**Small air-driven gripper with two parallel fingers**

**Who needs it**
- Operators of assembly machines that pick and place small parts. They run many grippers and repair them in their own workshops.

**What it must do**
- Move both fingers together, parallel, 2 mm each (4 mm in all).
- At 0.5 MPa, push with 17 N per finger when opening and 11 N when closing, with the work held 58 mm from the rear mounting face.
- Carry 0.11 kg at 180 cycles a minute.
- Take a static pull of 58 N along either finger.
- Hold the work without shake in the fingers.

**Limits**
- 60 mm long, 32 mm wide and 20 mm thick, without jaws and air fittings.
- 65 g.
- Supply: filtered air, 0.2 to 0.7 MPa, from the machine's 5/2 valve.
- Dry indoor cells, with light dust from the parts.

**What it must fit**
- Rear plate: 13 mm spigot, 0.8 mm high; two M3 screws on a diagonal of 11.4 by 16.8 mm; one 2.5 mm pin, 5 and 8.4 mm from the centre lines.
- Wide sides: two M3 screws, 18.4 mm apart, 18.7 mm from the rear.
- One narrow side: two M3 screws, 12.4 mm apart, 23.1 mm from the rear.
- Air: two M3 gasket fittings.
- Existing jaws: two M2.5 screws per finger, 5.2 mm apart, the first 2.9 mm from the tip. Jaw faces are 11.2 mm apart when closed.
- Existing magnetic switches, 2.9 mm round, and holders for larger ones with a foot 4.7 by 1.2 mm. Both slide in from the rear.

**Repair**
- Seals and worn moving parts are changed at a bench with hand tools. The rest is used again.

**Volume and price**
- 5,000 a year.
- A middle-priced product: cost matters, but so does the cost of a stopped machine.

# The design

Z runs along the cylinder from the rear face, Y along the finger travel, X through the thickness.

## Getting 17 N to the fingers

**1. The hard load is the grip, because it acts far out.** The finger tracks will lie about 37 mm from the rear face and the work 58 mm, so 17 N acts on a 21 mm lever: 357 N mm on each finger. At 0.7 MPa the finger force rises to 30 N (0.7 × 78.5 / 2 × 7.6 / 7, without friction). The finger's root, the levers and the balls still have to be checked for strength at that force before release.

**2. One 10 mm cylinder, driven both ways.** The seals are taken to cost 3 N and the linkage 11%, both still to be measured.

| At 0.5 MPa | Piston | Per finger | Needed |
|---|---|---|---|
| Opening, full area | 39 N | (39.3 − 3) / 2 × 7.6 / 7 × 0.89 = 17.5 N | 17 N |
| Closing, less a 4 mm rod | 33 N | 14.5 N | 11 N |

A 9 mm bore would open with only 13.9 N. The larger area therefore does the opening, which needs more force.

**3. Two bell-crank levers turn the push through a right angle.** The alternative is a wedge on the rod. For 2 mm of finger travel from a 2.3 mm stroke it slopes at 41 degrees. With friction of 0.1 on its flank alone it gives 18.1 / tan 46.7° = 17.1 N, which leaves nothing for other drag. A longer stroke wins force back, but the wedge still needs ground flanks that both push and pull. A lever turns on a 2 mm pin and works both ways with one fork and one ball head. Its arms are 7.6 and 7 mm; equal arms would give 16.1 N. The ratio is lowest at mid-swing, so the table holds over the whole travel.

**4. The fingers run on balls.** On a plain slide with an 11 mm base, the grip moment presses each end with about 32 N. At friction 0.15 that costs 10 N of the 17. Each finger instead has two rows of six 1.5 mm balls in ground gothic arches, picked for a preload of 0 to 0.003 mm. A row is 9 mm long in an 11 mm track, so it has 2 mm in which to roll half the finger's travel, about 1 mm.

## Frame, stops and air

**5. A steel guide on an aluminium body.** Ball tracks need hard steel; a whole body of it would break the 65 g limit. The guide is 29 × 17.6 × 5.9 mm. Its length covers the open fingers, which reach 14.1 mm from the middle. Four M1.6 bolts hold it and two 1.5 mm dowels locate it.

**6. The body is an extruded section, 23.4 × 18 mm.** Four round switch grooves run its full length, and two stepped holder grooves run up to the lever slot. Milling them would take undercutting tools on every body. The cylinder is bored straight into the section and hard anodised, so there is no liner.

**7. The closed stop is at the fingers, the open stop at the piston.** When closed, the inner end plates of the fingers meet at the middle, and the air takes up the play in the levers. When open, a urethane ring lands on the cylinder floor. The fingers travel 2.09 mm by geometry; play takes up to 0.075 mm, which leaves 2.02 mm.

**8. The rear cap is held by a retaining ring.** Three corners of the rear face belong to the mounting screws and the pin, so cap screws have no good place. At 0.7 MPa the cap pushes on the ring with 67 N (0.7 × 95 mm²).

**9. Air and signals.** The ports lie on the narrow side without mounting holes, 6.5 and 14.5 mm from the rear and 5 mm to either side of the middle. A straight drilling there would run nearly along the cylinder wall, so each passage slants by 15 degrees. Hoses go to these two fittings. A ring magnet on the piston works the switches, whose cables lie in the grooves. Switches go in before a rear plate is fitted.

## Making 5,000 a year

- **Body**, aluminium 6063-T6: extruded, sawn, bored, milled, drilled, hard anodised. Bored sizes allow for the coat.
- **Guide**, stainless 420: milled from flat bar, hardened, then seat and tracks ground. The tracks run out at both ends for the wheel.
- **Fingers and levers**, stainless 420, 10,000 of each: metal injection moulded, hardened, ground only where they work. Lever pivots and forks are sized before hardening.
- **Piston with rod**, stainless 303: turned in one chucking, rod ground.
- **Rear cap and magnet collar**, aluminium 6061-T6: turned; the cap is also drilled and tapped.
- **Bumper**, TPU: injection moulded.
- **Ball stoppers**, stainless 304, 20,000: stamped from strip.
- **Bought**: three nitrile seals, ring magnet, retaining ring, 24 balls, two lever pins, rod pin, dowels and screws.

## Assembly

1. Fold the rod seal into its groove from the rear.
2. Fit seal, magnet, collar and bumper to the piston, and push it in from the rear.
3. Halt it 2.3 mm short of its closed position. Slide the rod pin through a 1.6 mm hole in one cheek into the rod, then push the piston home. The cheeks now keep the pin in.
4. Slide in the levers from the narrow sides, fit their pins, and lock these with set screws from the front. Press in the dowels.
5. Aside, screw the inner stopper to each finger, set the fingers in the guide, feed in the balls from the ends, and fit the outer stoppers.
6. Lower the guide so that the lever heads enter the fingers, and bolt it down.
7. Fit cap and retaining ring. Test for leaks, stroke and force.

**Service.** Shut off and lock the air supply first, as the 5/2 valve always feeds one line, then vent both lines at the gripper. The cap seal is reached by taking out the ring. A plain cap would give no grip, and even 0.2 MPa at the rear port would shoot it out with 19 N. The cap therefore has a blind M3 thread, 3 mm long, by which a mounting screw pulls it out with the air off. The guide comes off with four bolts, and a peg under each finger keeps fingers and balls in it. The piston and rod seals need a full strip, since the rod pin must come out first.

## Check against the brief

| Target | Verdict |
|---|---|
| 17 N opening, 11 N closing | Worked out as 17.5 and 14.5 N; to be tested at 58 mm, as the opening margin is only 3% |
| 2 mm per finger | Worked out as 2.02 mm with the play taken off; to be tested, as a bumper 0.03 mm too thick uses up the margin. The tolerances of piston, bore depth and levers have to be added up before release, and the stroke lengthened to suit |
| 0.11 kg | To be tested at 0.5 MPa with the existing jaws, as 180 cycles a minute call for quick lifts: friction 0.1 on two jaws at 11 N holds 2.2 N, the weight is 1.1 N. A lift at 1 g takes all 2.2 N, so jaws found that smooth must be faced for friction 0.2, which holds 4.4 N |
| 180 cycles a minute | To be tested; at 80 mm/s a stroke takes 0.03 s of the 0.33 s cycle |
| 58 N pull | To be tested; 4.8 N a ball on average, at most 29 N on each near bolt |
| No shake | To be tested; gripping takes up the lever play, but it remains at the open stop |
| 60 × 32 × 20 mm | Met: 51.4 × 29 × 18 mm, open or closed |
| 65 g | Met: 55 g |
| 0.2 to 0.7 MPa | To be tested: starting pressure and leaks |
| Light dust | To be tested; the tracks have no wiper |
| Mounts, jaws, fittings, switches | Fit met, with two limits below: hole patterns as in the brief, 3 mm grooves for the 2.9 mm switches, 4.9 × 1.4 mm for the 4.7 × 1.2 mm feet; switching to be tested |
| Bench repair | Met for seals, piston and levers, though the piston seal is slow to reach; missed for fingers and balls, as the guide's tracks wear with them and it cannot be used again. The three are supplied as one matched spare; will the buyer accept that? |
| Middle price | Not costed; parts and tooling at 5,000 a year, and the machine time lost to a repair, have to be priced before release |

The grip is lost when the air is vented, and the part falls. The fitting instructions therefore call for a pilot-operated check valve with a manual vent in the line that grips (the opening line for parts held from inside), close to the gripper. It sits in the machine's hoses, so the model below doesn't have it. Its holding time, its opening at 0.2 MPa and its cost in speed have to be tested, and these tests hold up the gripper's release.

Weak spots and limits:
- Closing on nothing knocks steel plates together without a cushion. The blow has to be worked out for plates and levers, and a cushion added if they can't take it.
- The rear spigot has only 1 mm of depth before the retaining ring, 0.2 mm more than the brief's needs.
- A screw that reaches more than 6.5 mm into a wide side bars the holder groove; the buyer has to say how long his are.
- Only 0.4 mm of metal is left between the ring groove and each switch groove; its stress under the ring's 67 N is yet to be worked out.
- Balls are matched to their guide and fingers, so worn ones must be changed as a set, which the buyer hasn't yet agreed to.

design.py (build123d, millimetres) builds the pieces and their assembly, and ends with product, the parts list, where each made piece names the folder of its shop programs. Its other words: bodies: what moves as one, the first standing still; joins: how the copies of a body hold; joints: a tree, each at 0 in the pose drawn; flexible: thin and springy; stops: copies that meet at the end of a range; loops: pins that close a linkage; order: each copy with the way it comes from, and how far; show: about six seconds of the product at work; along: threaded on before the wire is fixed; yearly: how many are made in a year; spec: the ratings, loads, sizes and flows of such a product; aside: pushed off its place meanwhile; drives: what moves each axis; tools: tool points with their payload.

FILE: design.py
"""Pneumatic two-finger parallel gripper: bore 10, double acting, stroke 4, fingers on a ball guide.

In the gripper's own frame Z runs along the bore from the rear face, Y along the finger travel and X through the thickness.
"""
from math import asin, atan2, cos, degrees, pi, radians, sin, tan

from build123d import *


# Threads and drills
PITCH = {1: 0.25, 1.6: 0.35, 2: 0.4, 2.5: 0.45, 3: 0.5}  # ISO metric coarse
DRILL_POINT = 118
MOUTH = 0.15  # chamfer at a tapped hole
LEAD_IN = 0.3

# Body: the extruded section
BODY_L, BODY_W, BODY_T, BODY_R = 32.4, 23.4, 18, 0.5
# 3 mm C-slots: a 2.9 round magnetic switch slides in from the rear, and its set screw jacks it against the lips
SWITCH_D, SWITCH_MOUTH, SWITCH_X, SWITCH_Y = 3, 2.5, 7.5, 4.4
RAIL_MOUTH, RAIL_W, RAIL_DEPTH = 4.4, 4.9, 4.4  # stepped groove; a larger switch needs a holder with a 4.7 x 1.2 foot behind its lips
RAIL_LIP, RAIL_STEP = 0.8, 1.4
LIP_R, STEP_R = 0.25, 0.1

# Body: the cylinder
HARD_COAT = 0.025  # half of it grows outward; the bored sizes and both grooves hold after coating
RECESS_D = 13  # pilot 13 H9
RING_AT, RING_GROOVE_D, RING_GROOVE_W = 1, 13.6, 1.1  # DIN 472 groove for a bore of 13
BORE = 10
CAP_SEAT_D, CAP_SEAT_END = 11, 7  # the piston seal passes it and the rear port untouched
SEAL_LEAD, SEAL_LEAD_ANGLE = 1, 20
ROD_HOLE = 4
ROD_SEAL_SEAT_D, ROD_SEAL_W = 7, 2.3  # groove for a U-cup 4 x 7 x 2
SEAL_RIM_D, SEAL_RIM_T = 5.6, 1  # the U-cup is folded in through this rim, and hooked out when worn
SLOT_W, SLOT_DEPTH = 6.6, 7.5
FEED_D, FEED_Z = 1.6, 26

# Body: mounting holes, M3
MOUNT = 3
WIDE_Y, WIDE_Z = 9.2, 18.7
NARROW_X, NARROW_Z = 6.2, 23.1
NARROW_THREAD, NARROW_DRILL = 4, 4.9
REAR_X, REAR_Y = 5.7, 8.4
REAR_THREAD, REAR_DRILL = 6, 7.5
LOCATE_D, LOCATE_X = 2.5, 5  # pin hole 2.5 H9
LOCATE_DEPTH = 3
REAM_ROOM = 0.6  # drilled beyond a blind reamed length

# Body: air ports M3 x 0.5 for gasket fittings; the rear one opens the fingers, the front one closes them
PORTS = [(-5, 6.5), (5, 14.5)]  # X and Z
PASSAGE_D, PASSAGE_ANGLE, PASSAGE_OFFSET, PASSAGE_L = 1, 15, 0.6, 9.2

# Lever pins, guide bolts and dowels
PIN_D, PIN_L, PIN_Y, PIN_Z = 2, 17.8, 7.6, 29.4
SET_SCREW, SET_SCREW_L, SET_SCREW_X = 2, 2, 5
BOLT, BOLT_L, BOLT_X, BOLT_Y = 1.6, 8, 6.5, 10
BOLT_HEAD_D, BOLT_HEAD_H, BOLT_KEY, SET_SCREW_KEY = 3, 1.6, 1.5, 0.9  # ISO 4762 and ISO 4026
BOLT_THREAD, BOLT_DRILL = 5, 6.2
DOWEL_D, DOWEL_L, DOWEL_X, DOWEL_HOLE, DOWEL_DEPTH = 1.5, 6, 6, 1.48, 3.5  # ISO 2338, 1.5 d or more from every edge

# Guide
GUIDE_L, GUIDE_T, GUIDE_H, GUIDE_R, GUIDE_EDGE = 29, 17.6, 5.9, 0.7, 0.3
CHANNEL_W, CHANNEL_DEPTH, CHANNEL_R = 7.4, 2.8, 0.5
MARK_Z, MARK_W = 3.2, 1  # the half-round groove that marks the datum side
RELIEF_W, RELIEF_DEPTH = 5.5, 0.25  # it also clears the forks at full stroke
WINDOW_L, WINDOW_W = 6.4, 4
KEEPER_W, KEEPER_DEPTH, KEEPER_ROOM = 2.5, 1, 0.3  # blind slot for a finger's peg, ending just past the stroke
BOLT_HOLE, COUNTERBORE_D, COUNTERBORE_DEPTH = 1.8, 3.2, 1.7
DOWEL_SEAT_D, DOWEL_SEAT_DEPTH = 1.55, 2.7
SET_SCREW_ROOM_D, SET_SCREW_ROOM = 2.4, 0.5  # keeps the seat off the set screws
BALL_D, TRACK_X, TRACK_Z = 1.5, 3.35, 4.65  # the balls are picked by gauge for a preload of 0 to 0.003
CONTACT_ANGLE, ARCH_R = 45, 0.8  # gothic arch
TRACK_DEPTH, TRACK_ROOT_R = 0.8, 0.5  # grease groove between the flanks, from the ball's centre
BALLS = 6  # in a row

# Fingers
GAP, FINGER_STROKE = 11.2, 2  # the stroke is the least that a finger makes under load
FINGER_W, POST_T, FINGER_H, BASE_H = 6, 3.8, 15.7, 4
BASE_OUT = 5.9  # from the gripping face
FINGER_LIFT = 0.2
POST_ROOT_R, FINGER_EDGE = 0.5, 0.15
JAW, JAW_MOUTH, JAW_FROM_TIP, JAW_PITCH = 2.5, 0.25, 2.9, 5.2  # M2.5 for the user's jaws
SOCKET_D, SOCKET_DEPTH = 3, 1.5
PEG_D, PEG_H, PEG_Y = 2, 0.9, 3.9  # keeps finger and balls in the guide while that is off the body
STOPPER_T, STOPPER_R = 0.5, 0.3
STOPPER_W, STOPPER_EAR_D, STOPPER_HOLE, STOPPER_LIFT = 7.1, 1.4, 1.3, 0.1
SCREW, SCREW_HEAD_D, SCREW_SINK_D, SCREW_X, SCREW_Z = 1, 1.8, 1.9, 1.6, 2.6
SCREW_L, SCREW_THREAD, SCREW_DRILL = 2.5, 2.5, 3.1

# Levers; pivot, fork and head are finished to 0.02 of play each
HUB_D, HUB_W, HUB_TAPER = 4, 6.4, 7
PIVOT_D = 2.02
OUTER_ARM = 7  # shorter than the inner arm, to make up for friction
ARM_W, ARM_BACK, ARM_L = 3.2, 1, 3
FORK_L, FORK_T, FORK_GAP, FORK_ROOT, FORK_R, FORK_PLAY = 8.6, 1.3, 1.52, 7.2, 0.3, 0.1
HEAD_D, NECK_D, SHANK_D = 2.98, 1.7, 3.4

# Piston group
PISTON_STROKE = 2.3  # 0.1 more than the fingers need, for the play in the levers
OVERTRAVEL = 0.3  # left behind the piston when the closed fingers meet
PISTON_D, LAND, PISTON_GROOVE_D, PISTON_GROOVE_W, EDGE = 9.9, 1, 6, 1.8, 0.2
MAGNET_D, MAGNET_BORE, MAGNET_T, MAGNET_SEAT_D, MAGNET_PLAY = 9, 6, 2, 5.85, 0.15
COLLAR_D, COLLAR_BORE, COLLAR_T, PRESS = 8, 5, 2.5, 0.03
BUMPER_D, BUMPER_BORE, BUMPER_T, BUMPER_GROOVE_W = 7.6, 3.3, 1, 1.2
ROD_D, ROD_TIP = 3.94, 1.7
NOSE_D, NOSE_L, NOSE_ANGLE = 3.5, 4.1, 15  # flats and cross hole pass inside the lip of the rod seal
TONGUE_T, TONGUE_L = 2.2, 3.9
ROLLER_D, ROLLER_L, ROLLER_HOLE = 1.5, 5.8, 1.51  # a slip fit; the body's cheeks keep the pin in

# Seals, drawn free
PISTON_SEAL_T, ROD_SEAL_T, CAP_CORD = 1.6, 2, 1
BEAD, LIP, LIP_SQUEEZE = 1, 0.5, 0.35

# Rear cap and its ring, DIN 472 13 x 1
CAP_D = 12.9
CAP_FLANGE_T, CAP_T, CAP_SPIGOT_D, CAP_BOSS_D, CAP_BOSS_H = 1, 4.2, 10.9, 6, 1.3
CAP_GROOVE_AT, CAP_GROOVE_D, CAP_GROOVE_W = 2.1, 9.5, 1.4  # for an O-ring 9.5 x 1, which passes the ring groove untouched
CAP_THREAD, CAP_DRILL = 3, 3.9  # blind, for a mounting screw that pulls the cap out
RING_T, RING_BORE, RING_OFFSET = 1, 11, 0.4
LUG_D, LUG_HOLE, LUG_CIRCLE, LUG_ANGLE, RING_TURN = 2.8, 1.5, 10.6, 38, 12

# Sizes that follow
CAP_Z = RING_AT + RING_T  # the air holds cap and ring against the rear wall of the groove
STEP_Z = RING_AT + RING_GROOVE_W + CAP_FLANGE_T
PISTON_Z = CAP_Z + CAP_T + CAP_BOSS_H + OVERTRAVEL
SWING = degrees(asin(FINGER_STROKE / 2 / OUTER_ARM))  # inward, with the fingers closed
ROLLER_Z = PIN_Z - PIN_Y * tan(radians(SWING))
OPEN_SWING = degrees(atan2(ROLLER_Z + PISTON_STROKE - PIN_Z, PIN_Y))
FINGER_TRAVEL = OUTER_ARM * (sin(radians(SWING)) + sin(radians(OPEN_SWING)))
HEAD_Z = PIN_Z + OUTER_ARM * cos(radians(SWING))
FORK_AT = TONGUE_T / 2 + FORK_PLAY
PISTON_HEAD = 2 * LAND + PISTON_GROOVE_W
PISTON_L = ROLLER_Z + ROD_TIP - PISTON_Z
COLLAR_AT = PISTON_HEAD + MAGNET_T + MAGNET_PLAY  # the collar stops on its shoulder and spares the brittle magnet
BUMPER_AT = COLLAR_AT + COLLAR_T
BORE_END = PISTON_Z + BUMPER_AT + BUMPER_T + PISTON_STROKE
ROD_SEAL_Z = BORE_END + SEAL_RIM_T
SEAL_SLOPE = tan(radians(SEAL_LEAD_ANGLE))
NOSE_CONE = (ROD_D - NOSE_D) / 2 / tan(radians(NOSE_ANGLE))
CHEEK = (BODY_T - RAIL_MOUTH) / 2
ARCH_OFFSET = (ARCH_R - BALL_D / 2) * cos(radians(CONTACT_ANGLE))  # of each flank's centre from the ball's
FLOOR = GUIDE_H - CHANNEL_DEPTH
FINGER_Z = BODY_L + FLOOR + FINGER_LIFT
FINGER_TRACK_Z = TRACK_Z - FLOOR - FINGER_LIFT
BASE_IN = GAP / 2 - STOPPER_T  # the inner stoppers meet, so the air holds the closed fingers without play
KEEPER_END = GAP / 2 + PEG_Y + PEG_D / 2 + FINGER_TRAVEL + KEEPER_ROOM
SCREW_TOP = STOPPER_T - (SCREW_SINK_D - SCREW_HEAD_D) / 2
SOCKET_Y = PIN_Y - FINGER_STROKE / 2 - GAP / 2
JAW_HOLES = [FINGER_H - JAW_FROM_TIP, FINGER_H - JAW_FROM_TIP - JAW_PITCH]
REAR_HOLES = [(-REAR_X, REAR_Y), (REAR_X, -REAR_Y)]
SET_SCREWS = [(-SET_SCREW_X, PIN_Y), (SET_SCREW_X, -PIN_Y)]
BOLTS = [(x, y) for y in (BOLT_Y, -BOLT_Y) for x in (-BOLT_X, BOLT_X)]
DOWELS = [(-DOWEL_X, 0), (DOWEL_X, 0)]

LIE = atan2((GUIDE_L - BODY_W) / 2, BODY_L + GUIDE_EDGE)
GRIPPER = Plane((0, 0, BODY_W / 2 * cos(LIE)), x_dir=(0, 1, 0), z_dir=(cos(LIE), 0, sin(LIE)))

UPRIGHT = (Align.CENTER, Align.CENTER, Align.MIN)


def core(thread):
    """The tap drill."""
    return thread - PITCH[thread]


def pilot(d):
    """The drill that goes before a reamer or a grinding pin."""
    return round(d - 0.1, 1)


def point(d):
    """The length of a drill's point."""
    return d / 2 / tan(radians(DRILL_POINT / 2))


def facing(outward, *places):
    """Places on a face, each with its Z out of the metal."""
    return Locations(*[Plane(place, z_dir=outward).location for place in places])


def tapped_hole(thread, length, drilled=None, mouth=MOUTH):
    """A chamfered thread; a blind one has the tap drill's hole beyond it."""
    CounterSinkHole(thread / 2, thread / 2 + mouth, length, 90)
    if drilled:
        drilled_hole(core(thread), drilled)


def drilled_hole(d, depth):
    with BuildPart(mode=Mode.PRIVATE) as drill:
        with BuildSketch(Plane.XZ):
            Polygon((0, 0), (0, -depth - point(d)), (d / 2, -depth), (d / 2, 0), align=None)
        revolve(axis=Axis.Z)
    add(drill.part, mode=Mode.SUBTRACT)


def pin_hole(d, depth):
    """A blind fitting hole with a lead-in, and the pilot's hole beyond it."""
    CounterSinkHole(d / 2, d / 2 + LEAD_IN, depth, 90)
    drilled_hole(pilot(d), depth + REAM_ROOM)


def body_section():
    with BuildSketch() as section:
        RectangleRounded(BODY_T, BODY_W, BODY_R)
        with GridLocations(2 * SWITCH_X, 2 * SWITCH_Y, 2, 2):
            Circle(SWITCH_D / 2, mode=Mode.SUBTRACT)
        with GridLocations(BODY_T, 2 * SWITCH_Y, 2, 2):
            Rectangle(BODY_T - 2 * SWITCH_X, SWITCH_MOUTH, mode=Mode.SUBTRACT)
        with GridLocations(0, BODY_W - RAIL_DEPTH, 1, 2):
            Rectangle(RAIL_MOUTH, RAIL_DEPTH, mode=Mode.SUBTRACT)
        for depth in (RAIL_LIP + RAIL_STEP / 2, RAIL_DEPTH - RAIL_STEP / 2):
            with GridLocations(0, BODY_W - 2 * depth, 1, 2):
                RectangleRounded(RAIL_W, RAIL_STEP, STEP_R, mode=Mode.SUBTRACT)
        wide_lips = [v for v in section.vertices() if abs(v.X) > BODY_T / 2 - STEP_R and abs(v.Y) < SWITCH_Y + SWITCH_D]
        narrow_lips = [v for v in section.vertices() if abs(v.Y) > BODY_W / 2 - STEP_R and abs(v.X) < RAIL_W]
        fillet(wide_lips + narrow_lips, LIP_R)
    return section.sketch


def passage(x, z):
    """Where the slanted drilling of the port at x, z crosses the narrow face, and its way in."""
    side = 1 if x > 0 else -1
    lean = radians(PASSAGE_ANGLE)
    return Vector(x + side * PASSAGE_OFFSET, -BODY_W / 2, z), Vector(-side * sin(lean), cos(lean), 0)


# Turned outlines, as radius and Z
BORE_OUTLINE = [
    (RECESS_D / 2 + EDGE, 0), (RECESS_D / 2, EDGE), (RECESS_D / 2, STEP_Z),
    (CAP_SEAT_D / 2 + SEAL_LEAD * SEAL_SLOPE, STEP_Z), (CAP_SEAT_D / 2, STEP_Z + SEAL_LEAD), (CAP_SEAT_D / 2, CAP_SEAT_END),
    (BORE / 2, CAP_SEAT_END + (CAP_SEAT_D - BORE) / 2 / SEAL_SLOPE), (BORE / 2, BORE_END),
    (SEAL_RIM_D / 2 + EDGE, BORE_END), (SEAL_RIM_D / 2, BORE_END + EDGE / SEAL_SLOPE), (SEAL_RIM_D / 2, ROD_SEAL_Z + ROD_SEAL_W)]
PISTON_OUTLINE = [
    (NOSE_D / 2 - LEAD_IN, PISTON_L), (NOSE_D / 2, PISTON_L - 2 * LEAD_IN), (NOSE_D / 2, PISTON_L - NOSE_L),
    (ROD_D / 2, PISTON_L - NOSE_L - NOSE_CONE), (ROD_D / 2, BUMPER_AT),
    ((COLLAR_BORE + PRESS - EDGE) / 2, BUMPER_AT), ((COLLAR_BORE + PRESS) / 2, BUMPER_AT - LEAD_IN),
    ((COLLAR_BORE + PRESS) / 2, COLLAR_AT), (MAGNET_SEAT_D / 2, COLLAR_AT), (MAGNET_SEAT_D / 2, PISTON_HEAD),
    (PISTON_D / 2 - LEAD_IN, PISTON_HEAD), (PISTON_D / 2, PISTON_HEAD - LEAD_IN)]
CAP_OUTLINE = [
    (CAP_BOSS_D / 2 - LEAD_IN, CAP_T + CAP_BOSS_H), (CAP_BOSS_D / 2, CAP_T + CAP_BOSS_H - LEAD_IN),
    (CAP_BOSS_D / 2, CAP_T), (CAP_SPIGOT_D / 2 - LEAD_IN, CAP_T), (CAP_SPIGOT_D / 2, CAP_T - LEAD_IN),
    (CAP_SPIGOT_D / 2, CAP_FLANGE_T), (CAP_D / 2 - EDGE, CAP_FLANGE_T), (CAP_D / 2, CAP_FLANGE_T - EDGE)]


def make_body():
    section = body_section()
    with BuildPart() as body:
        extrude(section, BODY_L)
        # Cap seat, cylinder, rod hole, and the grooves for ring and rod seal
        with BuildSketch(Plane.XZ):
            Polygon((0, 0), *BORE_OUTLINE, (ROD_HOLE / 2, ROD_SEAL_Z + ROD_SEAL_W), (ROD_HOLE / 2, BODY_L), (0, BODY_L), align=None)
            with Locations((0, RING_AT)):
                Rectangle(RING_GROOVE_D / 2, RING_GROOVE_W, align=Align.MIN)
            with Locations((0, ROD_SEAL_Z)):
                Rectangle(ROD_SEAL_SEAT_D / 2, ROD_SEAL_W, align=Align.MIN)
        revolve(axis=Axis.Z, mode=Mode.SUBTRACT)
        # Lever slot
        with Locations((0, 0, BODY_L - SLOT_DEPTH)):
            Box(SLOT_W, BODY_W, SLOT_DEPTH, align=UPRIGHT, mode=Mode.SUBTRACT)
        for side in (1, -1):
            # Wide faces: lever pins and mounting holes
            with facing((side, 0, 0), *[(side * BODY_T / 2, y, PIN_Z) for y in (PIN_Y, -PIN_Y)]):
                CounterSinkHole(PIN_D / 2, PIN_D / 2 + LEAD_IN, CHEEK, 90)
            with facing((side, 0, 0), *[(side * BODY_T / 2, y, WIDE_Z) for y in (WIDE_Y, -WIDE_Y)]):
                tapped_hole(MOUNT, BODY_T / 2)
        with facing((1, 0, 0), (BODY_T / 2, 0, FEED_Z)):
            CounterSinkHole(FEED_D / 2, FEED_D / 2 + LEAD_IN, CHEEK, 90)
        # Mounting holes in the narrow face opposite the ports
        with facing((0, 1, 0), *[(x, BODY_W / 2, NARROW_Z) for x in (NARROW_X, -NARROW_X)]):
            tapped_hole(MOUNT, NARROW_THREAD, NARROW_DRILL)
        # Rear face
        with facing((0, 0, -1), *[(x, y, 0) for x, y in REAR_HOLES]):
            tapped_hole(MOUNT, REAR_THREAD, REAR_DRILL)
        with facing((0, 0, -1), (LOCATE_X, REAR_Y, 0)):
            pin_hole(LOCATE_D, LOCATE_DEPTH)
        # Front face
        with Locations(*[(x, y, BODY_L) for x, y in BOLTS]):
            tapped_hole(BOLT, BOLT_THREAD, BOLT_DRILL)
        with Locations(*[(x, y, BODY_L) for x, y in SET_SCREWS]):
            tapped_hole(SET_SCREW, BODY_L - PIN_Z, BODY_L - PIN_Z + PIN_D / 2)
        with Locations(*[(x, y, BODY_L) for x, y in DOWELS]):
            pin_hole(DOWEL_HOLE, DOWEL_DEPTH)
        # Ports, each with a drilling to its chamber
        for x, z in PORTS:
            with facing((0, -1, 0), (x, -BODY_W / 2, z)):
                tapped_hole(MOUNT, NARROW_THREAD, NARROW_DRILL)
            start, inward = passage(x, z)
            with facing(-inward, start):
                drilled_hole(PASSAGE_D, PASSAGE_L)
    return body.part


def tracks(outward, stock=0):
    """Across both rows of balls: the gothic arches that they run in, pointing away from the middle (1) or toward it (-1)."""
    with BuildSketch() as arches:
        with Locations((TRACK_X - outward * ARCH_OFFSET, ARCH_OFFSET)):
            Circle(ARCH_R - stock)
        with Locations((TRACK_X - outward * ARCH_OFFSET, -ARCH_OFFSET)):
            Circle(ARCH_R - stock, mode=Mode.INTERSECT)
        with Locations((TRACK_X + outward * (TRACK_DEPTH - TRACK_ROOT_R), 0)):
            Circle(TRACK_ROOT_R)
        mirror(about=Plane.YZ)
    return arches.sketch


def track_mouths(z, start, end):
    """A lead-in for the balls at each end of both tracks."""
    for side, y in ((-1, start), (1, end)):
        with facing((0, -side, 0), (TRACK_X, y, z), (-TRACK_X, y, z)):
            Cone(BALL_D / 2 + LEAD_IN, BALL_D / 2 - LEAD_IN, 2 * LEAD_IN, align=UPRIGHT, mode=Mode.SUBTRACT)


def make_guide():
    arches = tracks(1)
    with BuildPart() as guide:
        with BuildSketch():
            RectangleRounded(GUIDE_T, GUIDE_L, GUIDE_R)
        extrude(amount=GUIDE_H)
        chamfer(guide.edges().group_by(Axis.Z)[0] + guide.edges().group_by(Axis.Z)[-1], GUIDE_EDGE)
        # Channel, ball tracks, relief and datum mark run from end to end
        with BuildSketch(Plane.XZ):
            with Locations((0, GUIDE_H)):
                RectangleRounded(CHANNEL_W, 2 * CHANNEL_DEPTH, CHANNEL_R)
            with Locations((0, TRACK_Z)):
                add(arches)
            Rectangle(RELIEF_W, 2 * RELIEF_DEPTH)
            with Locations((-GUIDE_T / 2, MARK_Z)):
                Circle(MARK_W / 2)
        extrude(amount=GUIDE_L, both=True, mode=Mode.SUBTRACT)
        track_mouths(TRACK_Z, -GUIDE_L / 2, GUIDE_L / 2)
        # Windows for the levers
        with BuildSketch():
            with GridLocations(0, 2 * PIN_Y, 1, 2):
                SlotOverall(WINDOW_L, WINDOW_W, rotation=90)
        extrude(amount=FLOOR, mode=Mode.SUBTRACT)
        # Slots for the fingers' pegs run on from the windows
        with BuildSketch(Plane.XY.offset(FLOOR)):
            with GridLocations(0, PIN_Y + KEEPER_END, 1, 2):
                SlotOverall(KEEPER_END - PIN_Y, KEEPER_W, rotation=90)
        extrude(amount=-KEEPER_DEPTH, mode=Mode.SUBTRACT)
        with Locations(*[(x, y, GUIDE_H) for x, y in BOLTS]):
            CounterBoreHole(BOLT_HOLE / 2, COUNTERBORE_D / 2, COUNTERBORE_DEPTH)
        with facing((0, 0, -1), *[(x, y, 0) for x, y in DOWELS]):
            pin_hole(DOWEL_SEAT_D, DOWEL_SEAT_DEPTH)
        with facing((0, 0, -1), *[(x, y, 0) for x, y in SET_SCREWS]):
            Hole(SET_SCREW_ROOM_D / 2, SET_SCREW_ROOM)
    return guide.part


def finger_blank(stock=0):
    """The finger as sintered, with grinding stock on its tracks and jaw faces. Y = 0 is the gripping face."""
    arches = tracks(-1, stock)
    with BuildPart() as blank:
        with BuildSketch(Plane.YZ) as side:
            with Locations((-BASE_IN, 0)):
                Rectangle(BASE_IN + BASE_OUT, BASE_H, align=Align.MIN)
            with Locations((-stock, 0)):
                Rectangle(POST_T + 2 * stock, FINGER_H, align=Align.MIN)
            fillet(side.vertices().group_by(Axis.Y)[1].sort_by(Axis.X)[1:3], POST_ROOT_R - stock)
        extrude(amount=FINGER_W / 2, both=True)
        tip = blank.edges().filter_by(Axis.X).group_by(Axis.Z)[-1]
        chamfer(blank.edges().group_by(Axis.X)[0] + blank.edges().group_by(Axis.X)[-1] + tip, FINGER_EDGE)
        with BuildSketch(Plane.XZ):
            with Locations((0, FINGER_TRACK_Z)):
                add(arches)
        extrude(amount=GUIDE_L / 2, both=True, mode=Mode.SUBTRACT)
        track_mouths(FINGER_TRACK_Z, -BASE_IN, BASE_OUT)
        with Locations((0, PEG_Y, -PEG_H)):
            Cylinder(PEG_D / 2, PEG_H, align=UPRIGHT)
        chamfer(blank.edges().group_by(Axis.Z)[0], EDGE)
    return blank.part


def make_finger():
    blank = finger_blank()
    with BuildPart() as finger:
        add(blank)
        with facing((0, 0, -1), (0, SOCKET_Y, 0)):
            pin_hole(SOCKET_D, SOCKET_DEPTH)
        with facing((0, 1, 0), *[(0, POST_T, z) for z in JAW_HOLES]):
            tapped_hole(JAW, POST_T / 2, mouth=JAW_MOUTH)
        with facing((0, -1, 0), *[(0, 0, z) for z in JAW_HOLES]):
            tapped_hole(JAW, POST_T / 2)
        for side, end in ((1, BASE_OUT), (-1, -BASE_IN)):
            with facing((0, side, 0), (SCREW_X, end, SCREW_Z), (-SCREW_X, end, SCREW_Z)):
                tapped_hole(SCREW, SCREW_THREAD, SCREW_DRILL, EDGE)
    return finger.part


def make_lever(stock=0):
    """A bell crank about Z: the fork points to -Y, the ball head to +X. stock: left on head, fork and pivot for finishing."""
    with BuildPart() as lever:
        with BuildSketch():
            Circle(HUB_D / 2)
        extrude(amount=HUB_W / 2, both=True, taper=HUB_TAPER)
        with BuildSketch(Plane.XY.offset(-ARM_BACK)):
            Rectangle(ARM_W, ARM_L, align=(Align.CENTER, Align.MAX))
        extrude(amount=ARM_BACK + FORK_AT)
        # The fork is set to one side, so that the rod's tongue lies between those of the two levers
        with BuildSketch(Plane.XY.offset(FORK_AT)) as fork:
            Rectangle(ARM_W, FORK_L, align=(Align.CENTER, Align.MAX))
            fillet(fork.vertices().group_by(Axis.Y)[0], FORK_R)
            with Locations((0, -FORK_L)):
                SlotCenterToCenter(2 * (FORK_L - FORK_ROOT), FORK_GAP - 2 * stock, rotation=90, mode=Mode.SUBTRACT)
            chamfer(fork.vertices().group_by(Axis.Y)[0].sort_by(Axis.X)[1:3], LEAD_IN + stock)
        extrude(amount=FORK_T)
        # Tapered shank and ball head
        with BuildSketch():
            Polygon((0, 0), (OUTER_ARM, 0), (OUTER_ARM, NECK_D / 2), (0, SHANK_D / 2), align=None)
            with Locations((OUTER_ARM, 0)):
                Circle(HEAD_D / 2 + stock)
            split(bisect_by=Plane.XZ, keep=Keep.BOTTOM)
        revolve(axis=Axis.X)
        for side in (1, -1):
            with facing((0, 0, side), (0, 0, side * HUB_W / 2)):
                CounterSinkHole(PIVOT_D / 2 - 2 * stock, PIVOT_D / 2 + LEAD_IN, HUB_W / 2, 90)
    return lever.part


def make_piston():
    with BuildPart() as piston:
        with BuildSketch(Plane.XZ):
            Polygon((0, 0), (PISTON_D / 2 - EDGE, 0), (PISTON_D / 2, EDGE), *PISTON_OUTLINE[::-1], (0, PISTON_L), align=None)
            with Locations((PISTON_GROOVE_D / 2, LAND)):
                Rectangle(BORE, PISTON_GROOVE_W, align=Align.MIN, mode=Mode.SUBTRACT)
            # The bumper's groove is also the run-out of the grinding wheel
            with Locations((BUMPER_BORE / 2, BUMPER_AT)):
                Rectangle(BORE, BUMPER_GROOVE_W, align=Align.MIN, mode=Mode.SUBTRACT)
        revolve(axis=Axis.Z)
        # Two flats leave a tongue, which carries the rod pin
        for side in (1, -1):
            with Locations((side * (TONGUE_T + ROD_D) / 2, 0, PISTON_L - TONGUE_L)):
                Box(ROD_D, ROD_D, TONGUE_L, align=UPRIGHT, mode=Mode.SUBTRACT)
            with facing((side, 0, 0), (side * TONGUE_T / 2, 0, PISTON_L - ROD_TIP)):
                CounterSinkHole(ROLLER_HOLE / 2, ROLLER_HOLE / 2 + MOUTH, TONGUE_T / 2, 90)
    return piston.part


def make_rear_cap():
    with BuildPart() as cap:
        with BuildSketch(Plane.XZ):
            Polygon((0, 0), (CAP_D / 2 - EDGE, 0), (CAP_D / 2, EDGE), *CAP_OUTLINE[::-1], (0, CAP_T + CAP_BOSS_H), align=None)
            with Locations((CAP_GROOVE_D / 2, CAP_GROOVE_AT)):
                Rectangle(BORE, CAP_GROOVE_W, align=Align.MIN, mode=Mode.SUBTRACT)
        revolve(axis=Axis.Z)
        with facing((0, 0, -1), (0, 0, 0)):
            tapped_hole(MOUNT, CAP_THREAD, CAP_DRILL)
    return cap.part


def round_piece(d, length, edge=0, bore=0, bore_edge=0):
    """A pin, or with a bore a ring, standing on Z = 0."""
    with BuildPart() as piece:
        Cylinder(d / 2, length, align=UPRIGHT)
        if edge:
            chamfer(piece.edges().filter_by(GeomType.CIRCLE), edge)
        if bore:
            Hole(bore / 2)
        if bore_edge:
            chamfer(piece.faces().sort_by(Axis.Z)[0].inner_wires()[0].edges(), bore_edge)
    return piece.part


def make_magnet_collar():
    return round_piece(COLLAR_D, COLLAR_T, EDGE, COLLAR_BORE, EDGE)


def make_bumper():
    return round_piece(BUMPER_D, BUMPER_T, bore=BUMPER_BORE)


def make_ball_stopper():
    with BuildPart() as stopper:
        with BuildSketch() as outline:
            with Locations((0, STOPPER_LIFT)):
                Rectangle(FINGER_W, BASE_H - STOPPER_LIFT, align=(Align.CENTER, Align.MIN))
            fillet(outline.vertices(), STOPPER_R)
            with Locations((0, FINGER_TRACK_Z)):
                SlotOverall(STOPPER_W, STOPPER_EAR_D)
        extrude(amount=STOPPER_T)
        with Locations((SCREW_X, SCREW_Z, STOPPER_T), (-SCREW_X, SCREW_Z, STOPPER_T)):
            CounterSinkHole(STOPPER_HOLE / 2, SCREW_SINK_D / 2, STOPPER_T, 90)
    return stopper.part


def make_magnet():
    return round_piece(MAGNET_D, MAGNET_T, EDGE, MAGNET_BORE, EDGE)


def make_lever_pin():
    return round_piece(PIN_D, PIN_L, EDGE / 2)


def make_rod_pin():
    return round_piece(ROLLER_D, ROLLER_L, EDGE)


def make_dowel():
    return round_piece(DOWEL_D, DOWEL_L, EDGE)


def make_ball():
    with BuildPart() as ball:
        Sphere(BALL_D / 2)
    return ball.part


def make_cap_seal():
    with BuildPart() as ring:
        Torus((CAP_GROOVE_D + CAP_CORD) / 2, CAP_CORD / 2)
    return ring.part


def make_piston_seal():
    """One narrow bead on a thin waist, so that it seals both ways and drags little."""
    with BuildPart() as seal:
        with BuildSketch(Plane.XZ):
            inner, outer = PISTON_GROOVE_D / 2 + BEAD / 2, BORE / 2 + LIP_SQUEEZE - BEAD / 2
            with Locations((inner, 0)):
                SlotOverall(PISTON_SEAL_T, BEAD, rotation=90)
            with Locations(((inner + outer) / 2, 0)):
                Rectangle(outer - inner, LIP)
            with Locations((outer, 0)):
                Circle(BEAD / 2)
        revolve(axis=Axis.Z)
    return seal.part


def make_rod_seal():
    """A U-cup with its heel on Z = 0 and its lips toward the pressure, at -Z."""
    inner, outer = ROD_HOLE / 2, ROD_SEAL_SEAT_D / 2
    inner_lip, outer_lip = inner - LIP_SQUEEZE / 2, outer + LIP_SQUEEZE / 2
    with BuildPart() as seal:
        with BuildSketch(Plane.XZ):
            Polygon((outer, 0), (inner, 0), (inner_lip, -ROD_SEAL_T), (inner_lip + LIP, -ROD_SEAL_T), ((inner + outer) / 2, -ROD_SEAL_T / 2),
                    (outer_lip - LIP, -ROD_SEAL_T), (outer_lip, -ROD_SEAL_T), align=None)
        revolve(axis=Axis.Z)
    return seal.part


def make_retaining_ring():
    with BuildPart() as ring:
        with BuildSketch():
            Circle(RING_GROOVE_D / 2)
            with Locations((0, -RING_OFFSET)):
                Circle(RING_BORE / 2, mode=Mode.SUBTRACT)
            spread = RECESS_D * tan(radians(LUG_ANGLE))
            Polygon((0, 0), (-spread, -RECESS_D), (spread, -RECESS_D), align=None, mode=Mode.SUBTRACT)
            with PolarLocations(LUG_CIRCLE / 2, 2, -90 - LUG_ANGLE, 4 * LUG_ANGLE):
                Circle(LUG_D / 2)
                Circle(LUG_HOLE / 2, mode=Mode.SUBTRACT)
        extrude(amount=RING_T)
    return ring.part


def make_guide_bolt():
    with BuildPart() as bolt:
        Cylinder(BOLT_HEAD_D / 2, BOLT_HEAD_H, align=UPRIGHT)
        with Locations((0, 0, -BOLT_L)):
            Cylinder(BOLT / 2, BOLT_L, align=UPRIGHT)
        rims = bolt.edges().filter_by(GeomType.CIRCLE).sort_by(Axis.Z)
        chamfer([rims[0], rims[-1]], EDGE)
        with BuildSketch(Plane.XY.offset(BOLT_HEAD_H)):
            RegularPolygon(BOLT_KEY / 2, 6, major_radius=False)
        extrude(amount=-BOLT_HEAD_H / 2, mode=Mode.SUBTRACT)
    return bolt.part


def make_set_screw():
    with BuildPart() as screw:
        with Locations((0, 0, -SET_SCREW_L)):
            Cylinder(SET_SCREW / 2, SET_SCREW_L, align=UPRIGHT)
        chamfer(screw.edges().sort_by(Axis.Z)[0], EDGE)
        with BuildSketch():
            RegularPolygon(SET_SCREW_KEY / 2, 6, major_radius=False)
        extrude(amount=-0.4 * SET_SCREW_L, mode=Mode.SUBTRACT)
    return screw.part


def make_stopper_screw():
    with BuildPart() as screw:
        with BuildSketch(Plane.XZ):
            Polygon((0, 0), (0, -SCREW_L), (SCREW / 2, -SCREW_L), (SCREW / 2, (SCREW - SCREW_HEAD_D) / 2), (SCREW_HEAD_D / 2, 0), align=None)
        revolve(axis=Axis.Z)
        # Cross recess
        for plane in (Plane.XZ, Plane.YZ):
            with BuildSketch(plane):
                Polygon((0, -SCREW / 2), (0.6 * SCREW, 0), (-0.6 * SCREW, 0), align=None)
            extrude(amount=0.15 * SCREW, both=True, mode=Mode.SUBTRACT)
    return screw.part


def at(x, y, z):
    return list(GRIPPER.from_local_coords((x, y, z)))


def way(x, y, z):
    return list(GRIPPER.from_local_coords((x, y, z)) - GRIPPER.origin)


def copies(name, first, last):
    return [f"{name}-{n}" for n in range(first, last + 1)]


if __name__ == "__main__":
    frame = GRIPPER.location
    halves = [frame, frame * Rot(0, 0, 180)]  # the upper and the lower side are alike
    on_piston = frame * Pos(0, 0, PISTON_Z)
    on_fingers = [half * Pos(0, GAP / 2, FINGER_Z) for half in halves]
    base_ends = [place * end for place in on_fingers for end in (Pos(0, -BASE_IN, 0), Pos(0, BASE_OUT, 0) * Rot(0, 0, 180))]
    # A track has room for its balls and for the half stroke that they roll
    row = [BASE_OUT - (n + 0.5) * (BASE_IN + BASE_OUT) / BALLS for n in range(BALLS)]
    finger, lever, stopper, ball = make_finger(), make_lever(), make_ball_stopper(), make_ball()
    lever_pin, set_screw, bolt, dowel, screw = make_lever_pin(), make_set_screw(), make_guide_bolt(), make_dowel(), make_stopper_screw()
    assembly = Compound(children=[
        frame * make_body(),  # Body-1
        frame * Pos(0, 0, BODY_L) * make_guide(),  # Guide-1
        frame * Pos(0, 0, CAP_Z) * make_rear_cap(),  # Rear cap-1
        frame * Pos(0, 0, CAP_Z + CAP_GROOVE_AT + CAP_GROOVE_W / 2) * make_cap_seal(),  # Cap seal-1
        frame * Location((0, 0, RING_AT), (0, 0, -RING_TURN)) * make_retaining_ring(),  # Retaining ring-1
        frame * Pos(0, 0, ROD_SEAL_Z + ROD_SEAL_W) * make_rod_seal(),  # Rod seal-1
        on_piston * make_piston(),  # Piston-1
        on_piston * Pos(0, 0, PISTON_HEAD / 2) * make_piston_seal(),  # Piston seal-1
        on_piston * Pos(0, 0, PISTON_HEAD) * make_magnet(),  # Magnet-1
        on_piston * Pos(0, 0, COLLAR_AT) * make_magnet_collar(),  # Magnet collar-1
        on_piston * Pos(0, 0, BUMPER_AT) * make_bumper(),  # Bumper-1
        frame * Location((-ROLLER_L / 2, 0, ROLLER_Z), (0, 90, 0)) * make_rod_pin(),  # Rod pin-1
        *[half * Location((0, PIN_Y, PIN_Z), (0, -90, 0)) * Rot(0, 0, -SWING) * lever for half in halves],  # Lever
        *[half * Location((-PIN_L / 2, PIN_Y, PIN_Z), (0, 90, 0)) * lever_pin for half in halves],  # Lever pin
        *[frame * Pos(x, y, PIN_Z + PIN_D / 2 + SET_SCREW_L) * set_screw for x, y in SET_SCREWS],  # Set screw
        *[frame * Pos(x, y, BODY_L - DOWEL_DEPTH) * dowel for x, y in DOWELS],  # Dowel
        *[frame * Pos(x, y, BODY_L + GUIDE_H - COUNTERBORE_DEPTH) * bolt for x, y in BOLTS],  # Guide bolt
        *[place * finger for place in on_fingers],  # Finger
        *[place * Pos(x, y, FINGER_TRACK_Z) * ball for place in on_fingers for y in row[::-1] for x in (TRACK_X, -TRACK_X)],  # Ball
        *[end * Rot(90, 0, 0) * stopper for end in base_ends],  # Ball stopper
        *[end * Location((x, -SCREW_TOP, SCREW_Z), (90, 0, 0)) * screw for end in base_ends for x in (SCREW_X, -SCREW_X)],  # Stopper screw
    ])

# Air at 0.5 MPa pushes the piston with 39 N opening and 33 N closing. The levers gain 7.6 to 7. With about 3 N lost in
# the seals and 11% in the levers, each finger opens with 17.5 N and closes with 14.5 N; the ratings are 17 and 11.
RATED_MPA, MOST_MPA = 0.5, 0.7
OPENING_AREA = pi / 4 * BORE ** 2
CLOSING_AREA = OPENING_AREA - pi / 4 * ROD_HOLE ** 2
MATT_STEEL = "#b0aea4 stainless steel"  # bare, as it comes from tumbling
GRIP_POINT = BODY_L + GUIDE_H + 20
FRONT, REAR, UP, DOWN, FAR, NEAR = way(0, 0, 1), way(0, 0, -1), way(0, 1, 0), way(0, -1, 0), way(1, 0, 0), way(-1, 0, 0)

product = {
    "name": "Pneumatic parallel gripper, 10 mm bore",
    "yearly": 5000,
    "pieces": {
        "Body": {"folder": "body", "material": "aluminium 6063-T6", "finish": "anodised aluminium"},
        "Guide": {"folder": "guide", "material": "stainless steel 420", "finish": MATT_STEEL},
        "Finger": {"folder": "finger", "material": "stainless steel 420", "finish": MATT_STEEL},
        "Lever": {"folder": "lever", "material": "stainless steel 420", "finish": MATT_STEEL},
        "Piston": {"folder": "piston", "material": "stainless steel 303", "finish": "stainless steel"},
        "Rear cap": {"folder": "rear_cap", "material": "aluminium 6061-T6", "finish": "anodised aluminium"},
        "Magnet collar": {"folder": "magnet_collar", "material": "aluminium 6061-T6", "finish": "aluminium"},
        "Bumper": {"folder": "bumper", "material": "TPU", "finish": "#c9a14a plastic"},
        "Ball stopper": {"folder": "ball_stopper", "material": "stainless steel 304", "finish": MATT_STEEL},
        "Piston seal": {"bought": "low-friction pneumatic piston seal 10 x 6 x 1.6, double acting", "material": "rubber NBR", "finish": "black rubber", "grams": 0.07},
        "Rod seal": {"bought": "pneumatic U-cup lip seal 4 x 7 x 2", "material": "rubber NBR", "finish": "black rubber", "grams": 0.06},
        "Cap seal": {"bought": "ORING 9.5x1", "material": "rubber NBR"},
        "Retaining ring": {"bought": "internal retaining ring (circlip) DIN 472 13x1", "material": "spring steel", "finish": "nickel", "grams": 0.4, "flexible": True},
        "Magnet": {"bought": "ring magnet NdFeB 9 x 6 x 2, nickel plated", "material": "NdFeB", "finish": "nickel", "grams": 0.53},
        # The finish is that of the unground ends
        "Lever pin": {"bought": "needle roller DIN 5402 2x17.8, hardened and ground", "material": "bearing steel 100Cr6", "finish": "blackened steel", "grams": 0.44},
        "Rod pin": {"bought": "needle roller DIN 5402 1.5x5.8, hardened and ground", "material": "bearing steel 100Cr6", "finish": "steel", "grams": 0.08},
        "Ball": {"bought": "BALL 1.5"},
        "Dowel": {"bought": "ISO2338 1.5x6"},
        "Set screw": {"bought": "ISO4026 M2x2"},
        "Guide bolt": {"bought": "ISO4762 M1.6x8", "finish": "nickel"},
        "Stopper screw": {"bought": "miniature cross-recess countersunk screw M1x2.5", "material": "stainless steel 304", "finish": "stainless steel", "grams": 0.02,
                          "threads": [{"male": True, "d": SCREW, "pitch": PITCH[SCREW], "from": [0, 0, (SCREW - SCREW_HEAD_D) / 2], "to": [0, 0, -SCREW_L]}]},
    },
    "bodies": {
        "frame": ["Body-1", "Guide-1"],
        "piston": ["Piston-1", "Piston seal-1", "Magnet-1", "Magnet collar-1", "Bumper-1", "Rod pin-1"],
        "upper lever": ["Lever-1"],
        "lower lever": ["Lever-2"],
        "upper finger": ["Finger-1", *copies("Ball", 1, 2 * BALLS), *copies("Ball stopper", 1, 2), *copies("Stopper screw", 1, 4)],
        "lower finger": ["Finger-2", *copies("Ball", 2 * BALLS + 1, 4 * BALLS), *copies("Ball stopper", 3, 4), *copies("Stopper screw", 5, 8)],
    },
    # Guide bolts, set screws and stopper screws are also locked with threadlocker
    "joins": [
        ["Dowel-1", "Body-1", "press"], ["Dowel-2", "Body-1", "press"], ["Magnet collar-1", "Piston-1", "press"],
        ["Retaining ring-1", "Body-1", "snap"],
    ],
    "joints": [
        {"name": "piston", "type": "slide", "on": "frame", "moves": "piston", "at": at(0, 0, PISTON_Z + PISTON_HEAD / 2), "axis": FRONT, "range": [0, PISTON_STROKE]},
        {"name": "upper lever", "type": "hinge", "on": "frame", "moves": "upper lever", "at": at(0, PIN_Y, PIN_Z), "axis": NEAR, "range": [0, SWING + OPEN_SWING]},
        {"name": "lower lever", "type": "hinge", "on": "frame", "moves": "lower lever", "at": at(0, -PIN_Y, PIN_Z), "axis": FAR, "range": [0, SWING + OPEN_SWING]},
        {"name": "upper finger", "type": "slide", "on": "frame", "moves": "upper finger", "at": at(0, GAP / 2 + SOCKET_Y, BODY_L + TRACK_Z), "axis": UP, "range": [0, FINGER_TRAVEL]},
        {"name": "lower finger", "type": "slide", "on": "frame", "moves": "lower finger", "at": at(0, -GAP / 2 - SOCKET_Y, BODY_L + TRACK_Z), "axis": DOWN, "range": [0, FINGER_TRAVEL]},
    ],
    "loops": [
        {"between": ["upper lever", "piston"], "type": "slot", "at": at(0, 0, ROLLER_Z), "axis": FAR, "along": way(0, cos(radians(SWING)), sin(radians(SWING)))},
        {"between": ["lower lever", "piston"], "type": "slot", "at": at(0, 0, ROLLER_Z), "axis": FAR, "along": way(0, -cos(radians(SWING)), sin(radians(SWING)))},
        {"between": ["upper finger", "upper lever"], "type": "slot", "at": at(0, GAP / 2 + SOCKET_Y, HEAD_Z), "axis": FAR, "along": FRONT},
        {"between": ["lower finger", "lower lever"], "type": "slot", "at": at(0, -GAP / 2 - SOCKET_Y, HEAD_Z), "axis": FAR, "along": FRONT},
    ],
    "stops": [
        {"joint": "piston", "at": 0, "between": ["Ball stopper-1", "Ball stopper-3"]},
        {"joint": "piston", "at": PISTON_STROKE, "between": ["Bumper-1", "Body-1"]},
    ],
    # Air alone drives it, 0.2 to 0.7 MPa from the user's 5/2 valve: it has no supply rail, cable or board.
    # Rated and peak are the closing thrusts at 0.5 and 0.7 MPa; opening gives 39 and 55 N
    "drives": [{"joint": "piston", "by": ["Body-1", "Piston-1"], "rated": round(RATED_MPA * CLOSING_AREA), "peak": round(MOST_MPA * CLOSING_AREA), "speed": 80, "brake": False}],
    # The work is held between the user's jaws on both fingers
    "tools": [{"on": "Finger-1", "at": at(0, 0, GRIP_POINT), "payload_kg": 0.11}],
    "order": [
        {"put": ["Body-1"]},
        {"put": ["Rod seal-1"], "from": REAR, "travel": 30},
        {"group": "piston group", "steps": [
            {"put": ["Piston-1"]},
            {"put": ["Piston seal-1"], "from": REAR, "travel": 8},
            {"put": ["Magnet-1"], "from": FRONT, "travel": 25},
            {"put": ["Magnet collar-1"], "from": FRONT, "travel": 25},
            {"put": ["Bumper-1"], "from": FRONT, "travel": 25},
        ]},
        {"put": ["@piston group"], "from": REAR, "travel": 35},
        # The piston halts short of its place to take the rod pin; once the cap is in, it cannot get back there
        {"put": ["Rod pin-1"], "from": FAR, "travel": 15, "aside": {name: way(0, 0, ROLLER_Z - FEED_Z) for name in ("Body-1", "Rod seal-1")}},
        {"put": ["Lever-1"], "from": way(0, cos(radians(SWING)), sin(radians(SWING))), "travel": 20},
        {"put": ["Lever pin-1"], "from": NEAR, "travel": 22},
        {"put": ["Lever-2"], "from": way(0, -cos(radians(SWING)), sin(radians(SWING))), "travel": 20},
        {"put": ["Lever pin-2"], "from": NEAR, "travel": 22},
        {"put": copies("Set screw", 1, 2), "from": FRONT, "travel": 12},
        {"put": copies("Dowel", 1, 2), "from": FRONT, "travel": 12},
        {"group": "upper finger", "steps": [
            {"put": ["Finger-1"]},
            {"put": ["Ball stopper-1"], "from": DOWN, "travel": 6},
            {"put": copies("Stopper screw", 1, 2), "from": DOWN, "travel": 6},
        ]},
        {"group": "lower finger", "steps": [
            {"put": ["Finger-2"]},
            {"put": ["Ball stopper-3"], "from": UP, "travel": 6},
            {"put": copies("Stopper screw", 5, 6), "from": UP, "travel": 6},
        ]},
        {"group": "guide unit", "steps": [
            {"put": ["Guide-1"]},
            # Each finger is set into the channel, peg in its slot; the first pair of balls lifts and centres it
            {"put": ["@upper finger"], "from": FRONT, "travel": 8},
            *[{"put": copies("Ball", n, n + 1), "from": UP, "travel": 18} for n in range(1, 2 * BALLS, 2)],
            {"put": ["Ball stopper-2"], "from": UP, "travel": 8},
            {"put": copies("Stopper screw", 3, 4), "from": UP, "travel": 8},
            {"put": ["@lower finger"], "from": FRONT, "travel": 8},
            *[{"put": copies("Ball", n, n + 1), "from": DOWN, "travel": 18} for n in range(2 * BALLS + 1, 4 * BALLS, 2)],
            {"put": ["Ball stopper-4"], "from": DOWN, "travel": 8},
            {"put": copies("Stopper screw", 7, 8), "from": DOWN, "travel": 8},
        ]},
        {"put": ["@guide unit"], "from": FRONT, "travel": 15},
        {"put": copies("Guide bolt", 1, 4), "from": FRONT, "travel": 25},
        {"group": "cap", "steps": [
            {"put": ["Rear cap-1"]},
            {"put": ["Cap seal-1"], "from": FRONT, "travel": 8},
        ]},
        {"put": ["@cap"], "from": REAR, "travel": 12},
        {"put": ["Retaining ring-1"], "from": REAR, "travel": 8},
    ],
    "show": [
        {"move": {"piston": PISTON_STROKE}, "seconds": 1.5},
        {"move": {"piston": 0}, "seconds": 1.5},
        {"move": {"piston": PISTON_STROKE}, "seconds": 0.75},
        {"move": {"piston": 0}, "seconds": 0.75},
        {"move": {"piston": PISTON_STROKE}, "seconds": 0.75},
        {"move": {"piston": 0}, "seconds": 0.75},
    ],
    "spec": {
        "size": [None, None, GUIDE_L],
        "grams": 55,
        "mates": [["Body-1", "M3"], ["Rear cap-1", "M3"], ["Finger-1", "M2.5"], ["Finger-2", "M2.5"]],
        "work": [{"drive": "piston", "by": "fluid", "out": name, "travel": FINGER_STROKE, "newtons": 17, "rated": round(RATED_MPA * OPENING_AREA)}
                 for name in ("upper finger", "lower finger")],
        "loads": [
            {"in": "Body-1", "bar": 10 * MOST_MPA},
            {"on": "Finger-1", "newtons": 58, "way": FRONT, "at": at(0, (GAP + POST_T) / 2, FINGER_Z + JAW_HOLES[0])},
            {"on": "Finger-2", "newtons": round(MOST_MPA * OPENING_AREA / 2 * PIN_Y / OUTER_ARM), "way": UP, "at": at(0, -GAP / 2 - POST_T, GRIP_POINT)},
        ],
        "flows": [{"of": "air", "bar": 10 * MOST_MPA, "in": at(x, 1 - BODY_W / 2, z), "out": at(0, -(BORE + COLLAR_D) / 4, z), "bore": 0.8} for x, z in PORTS],
    },
}
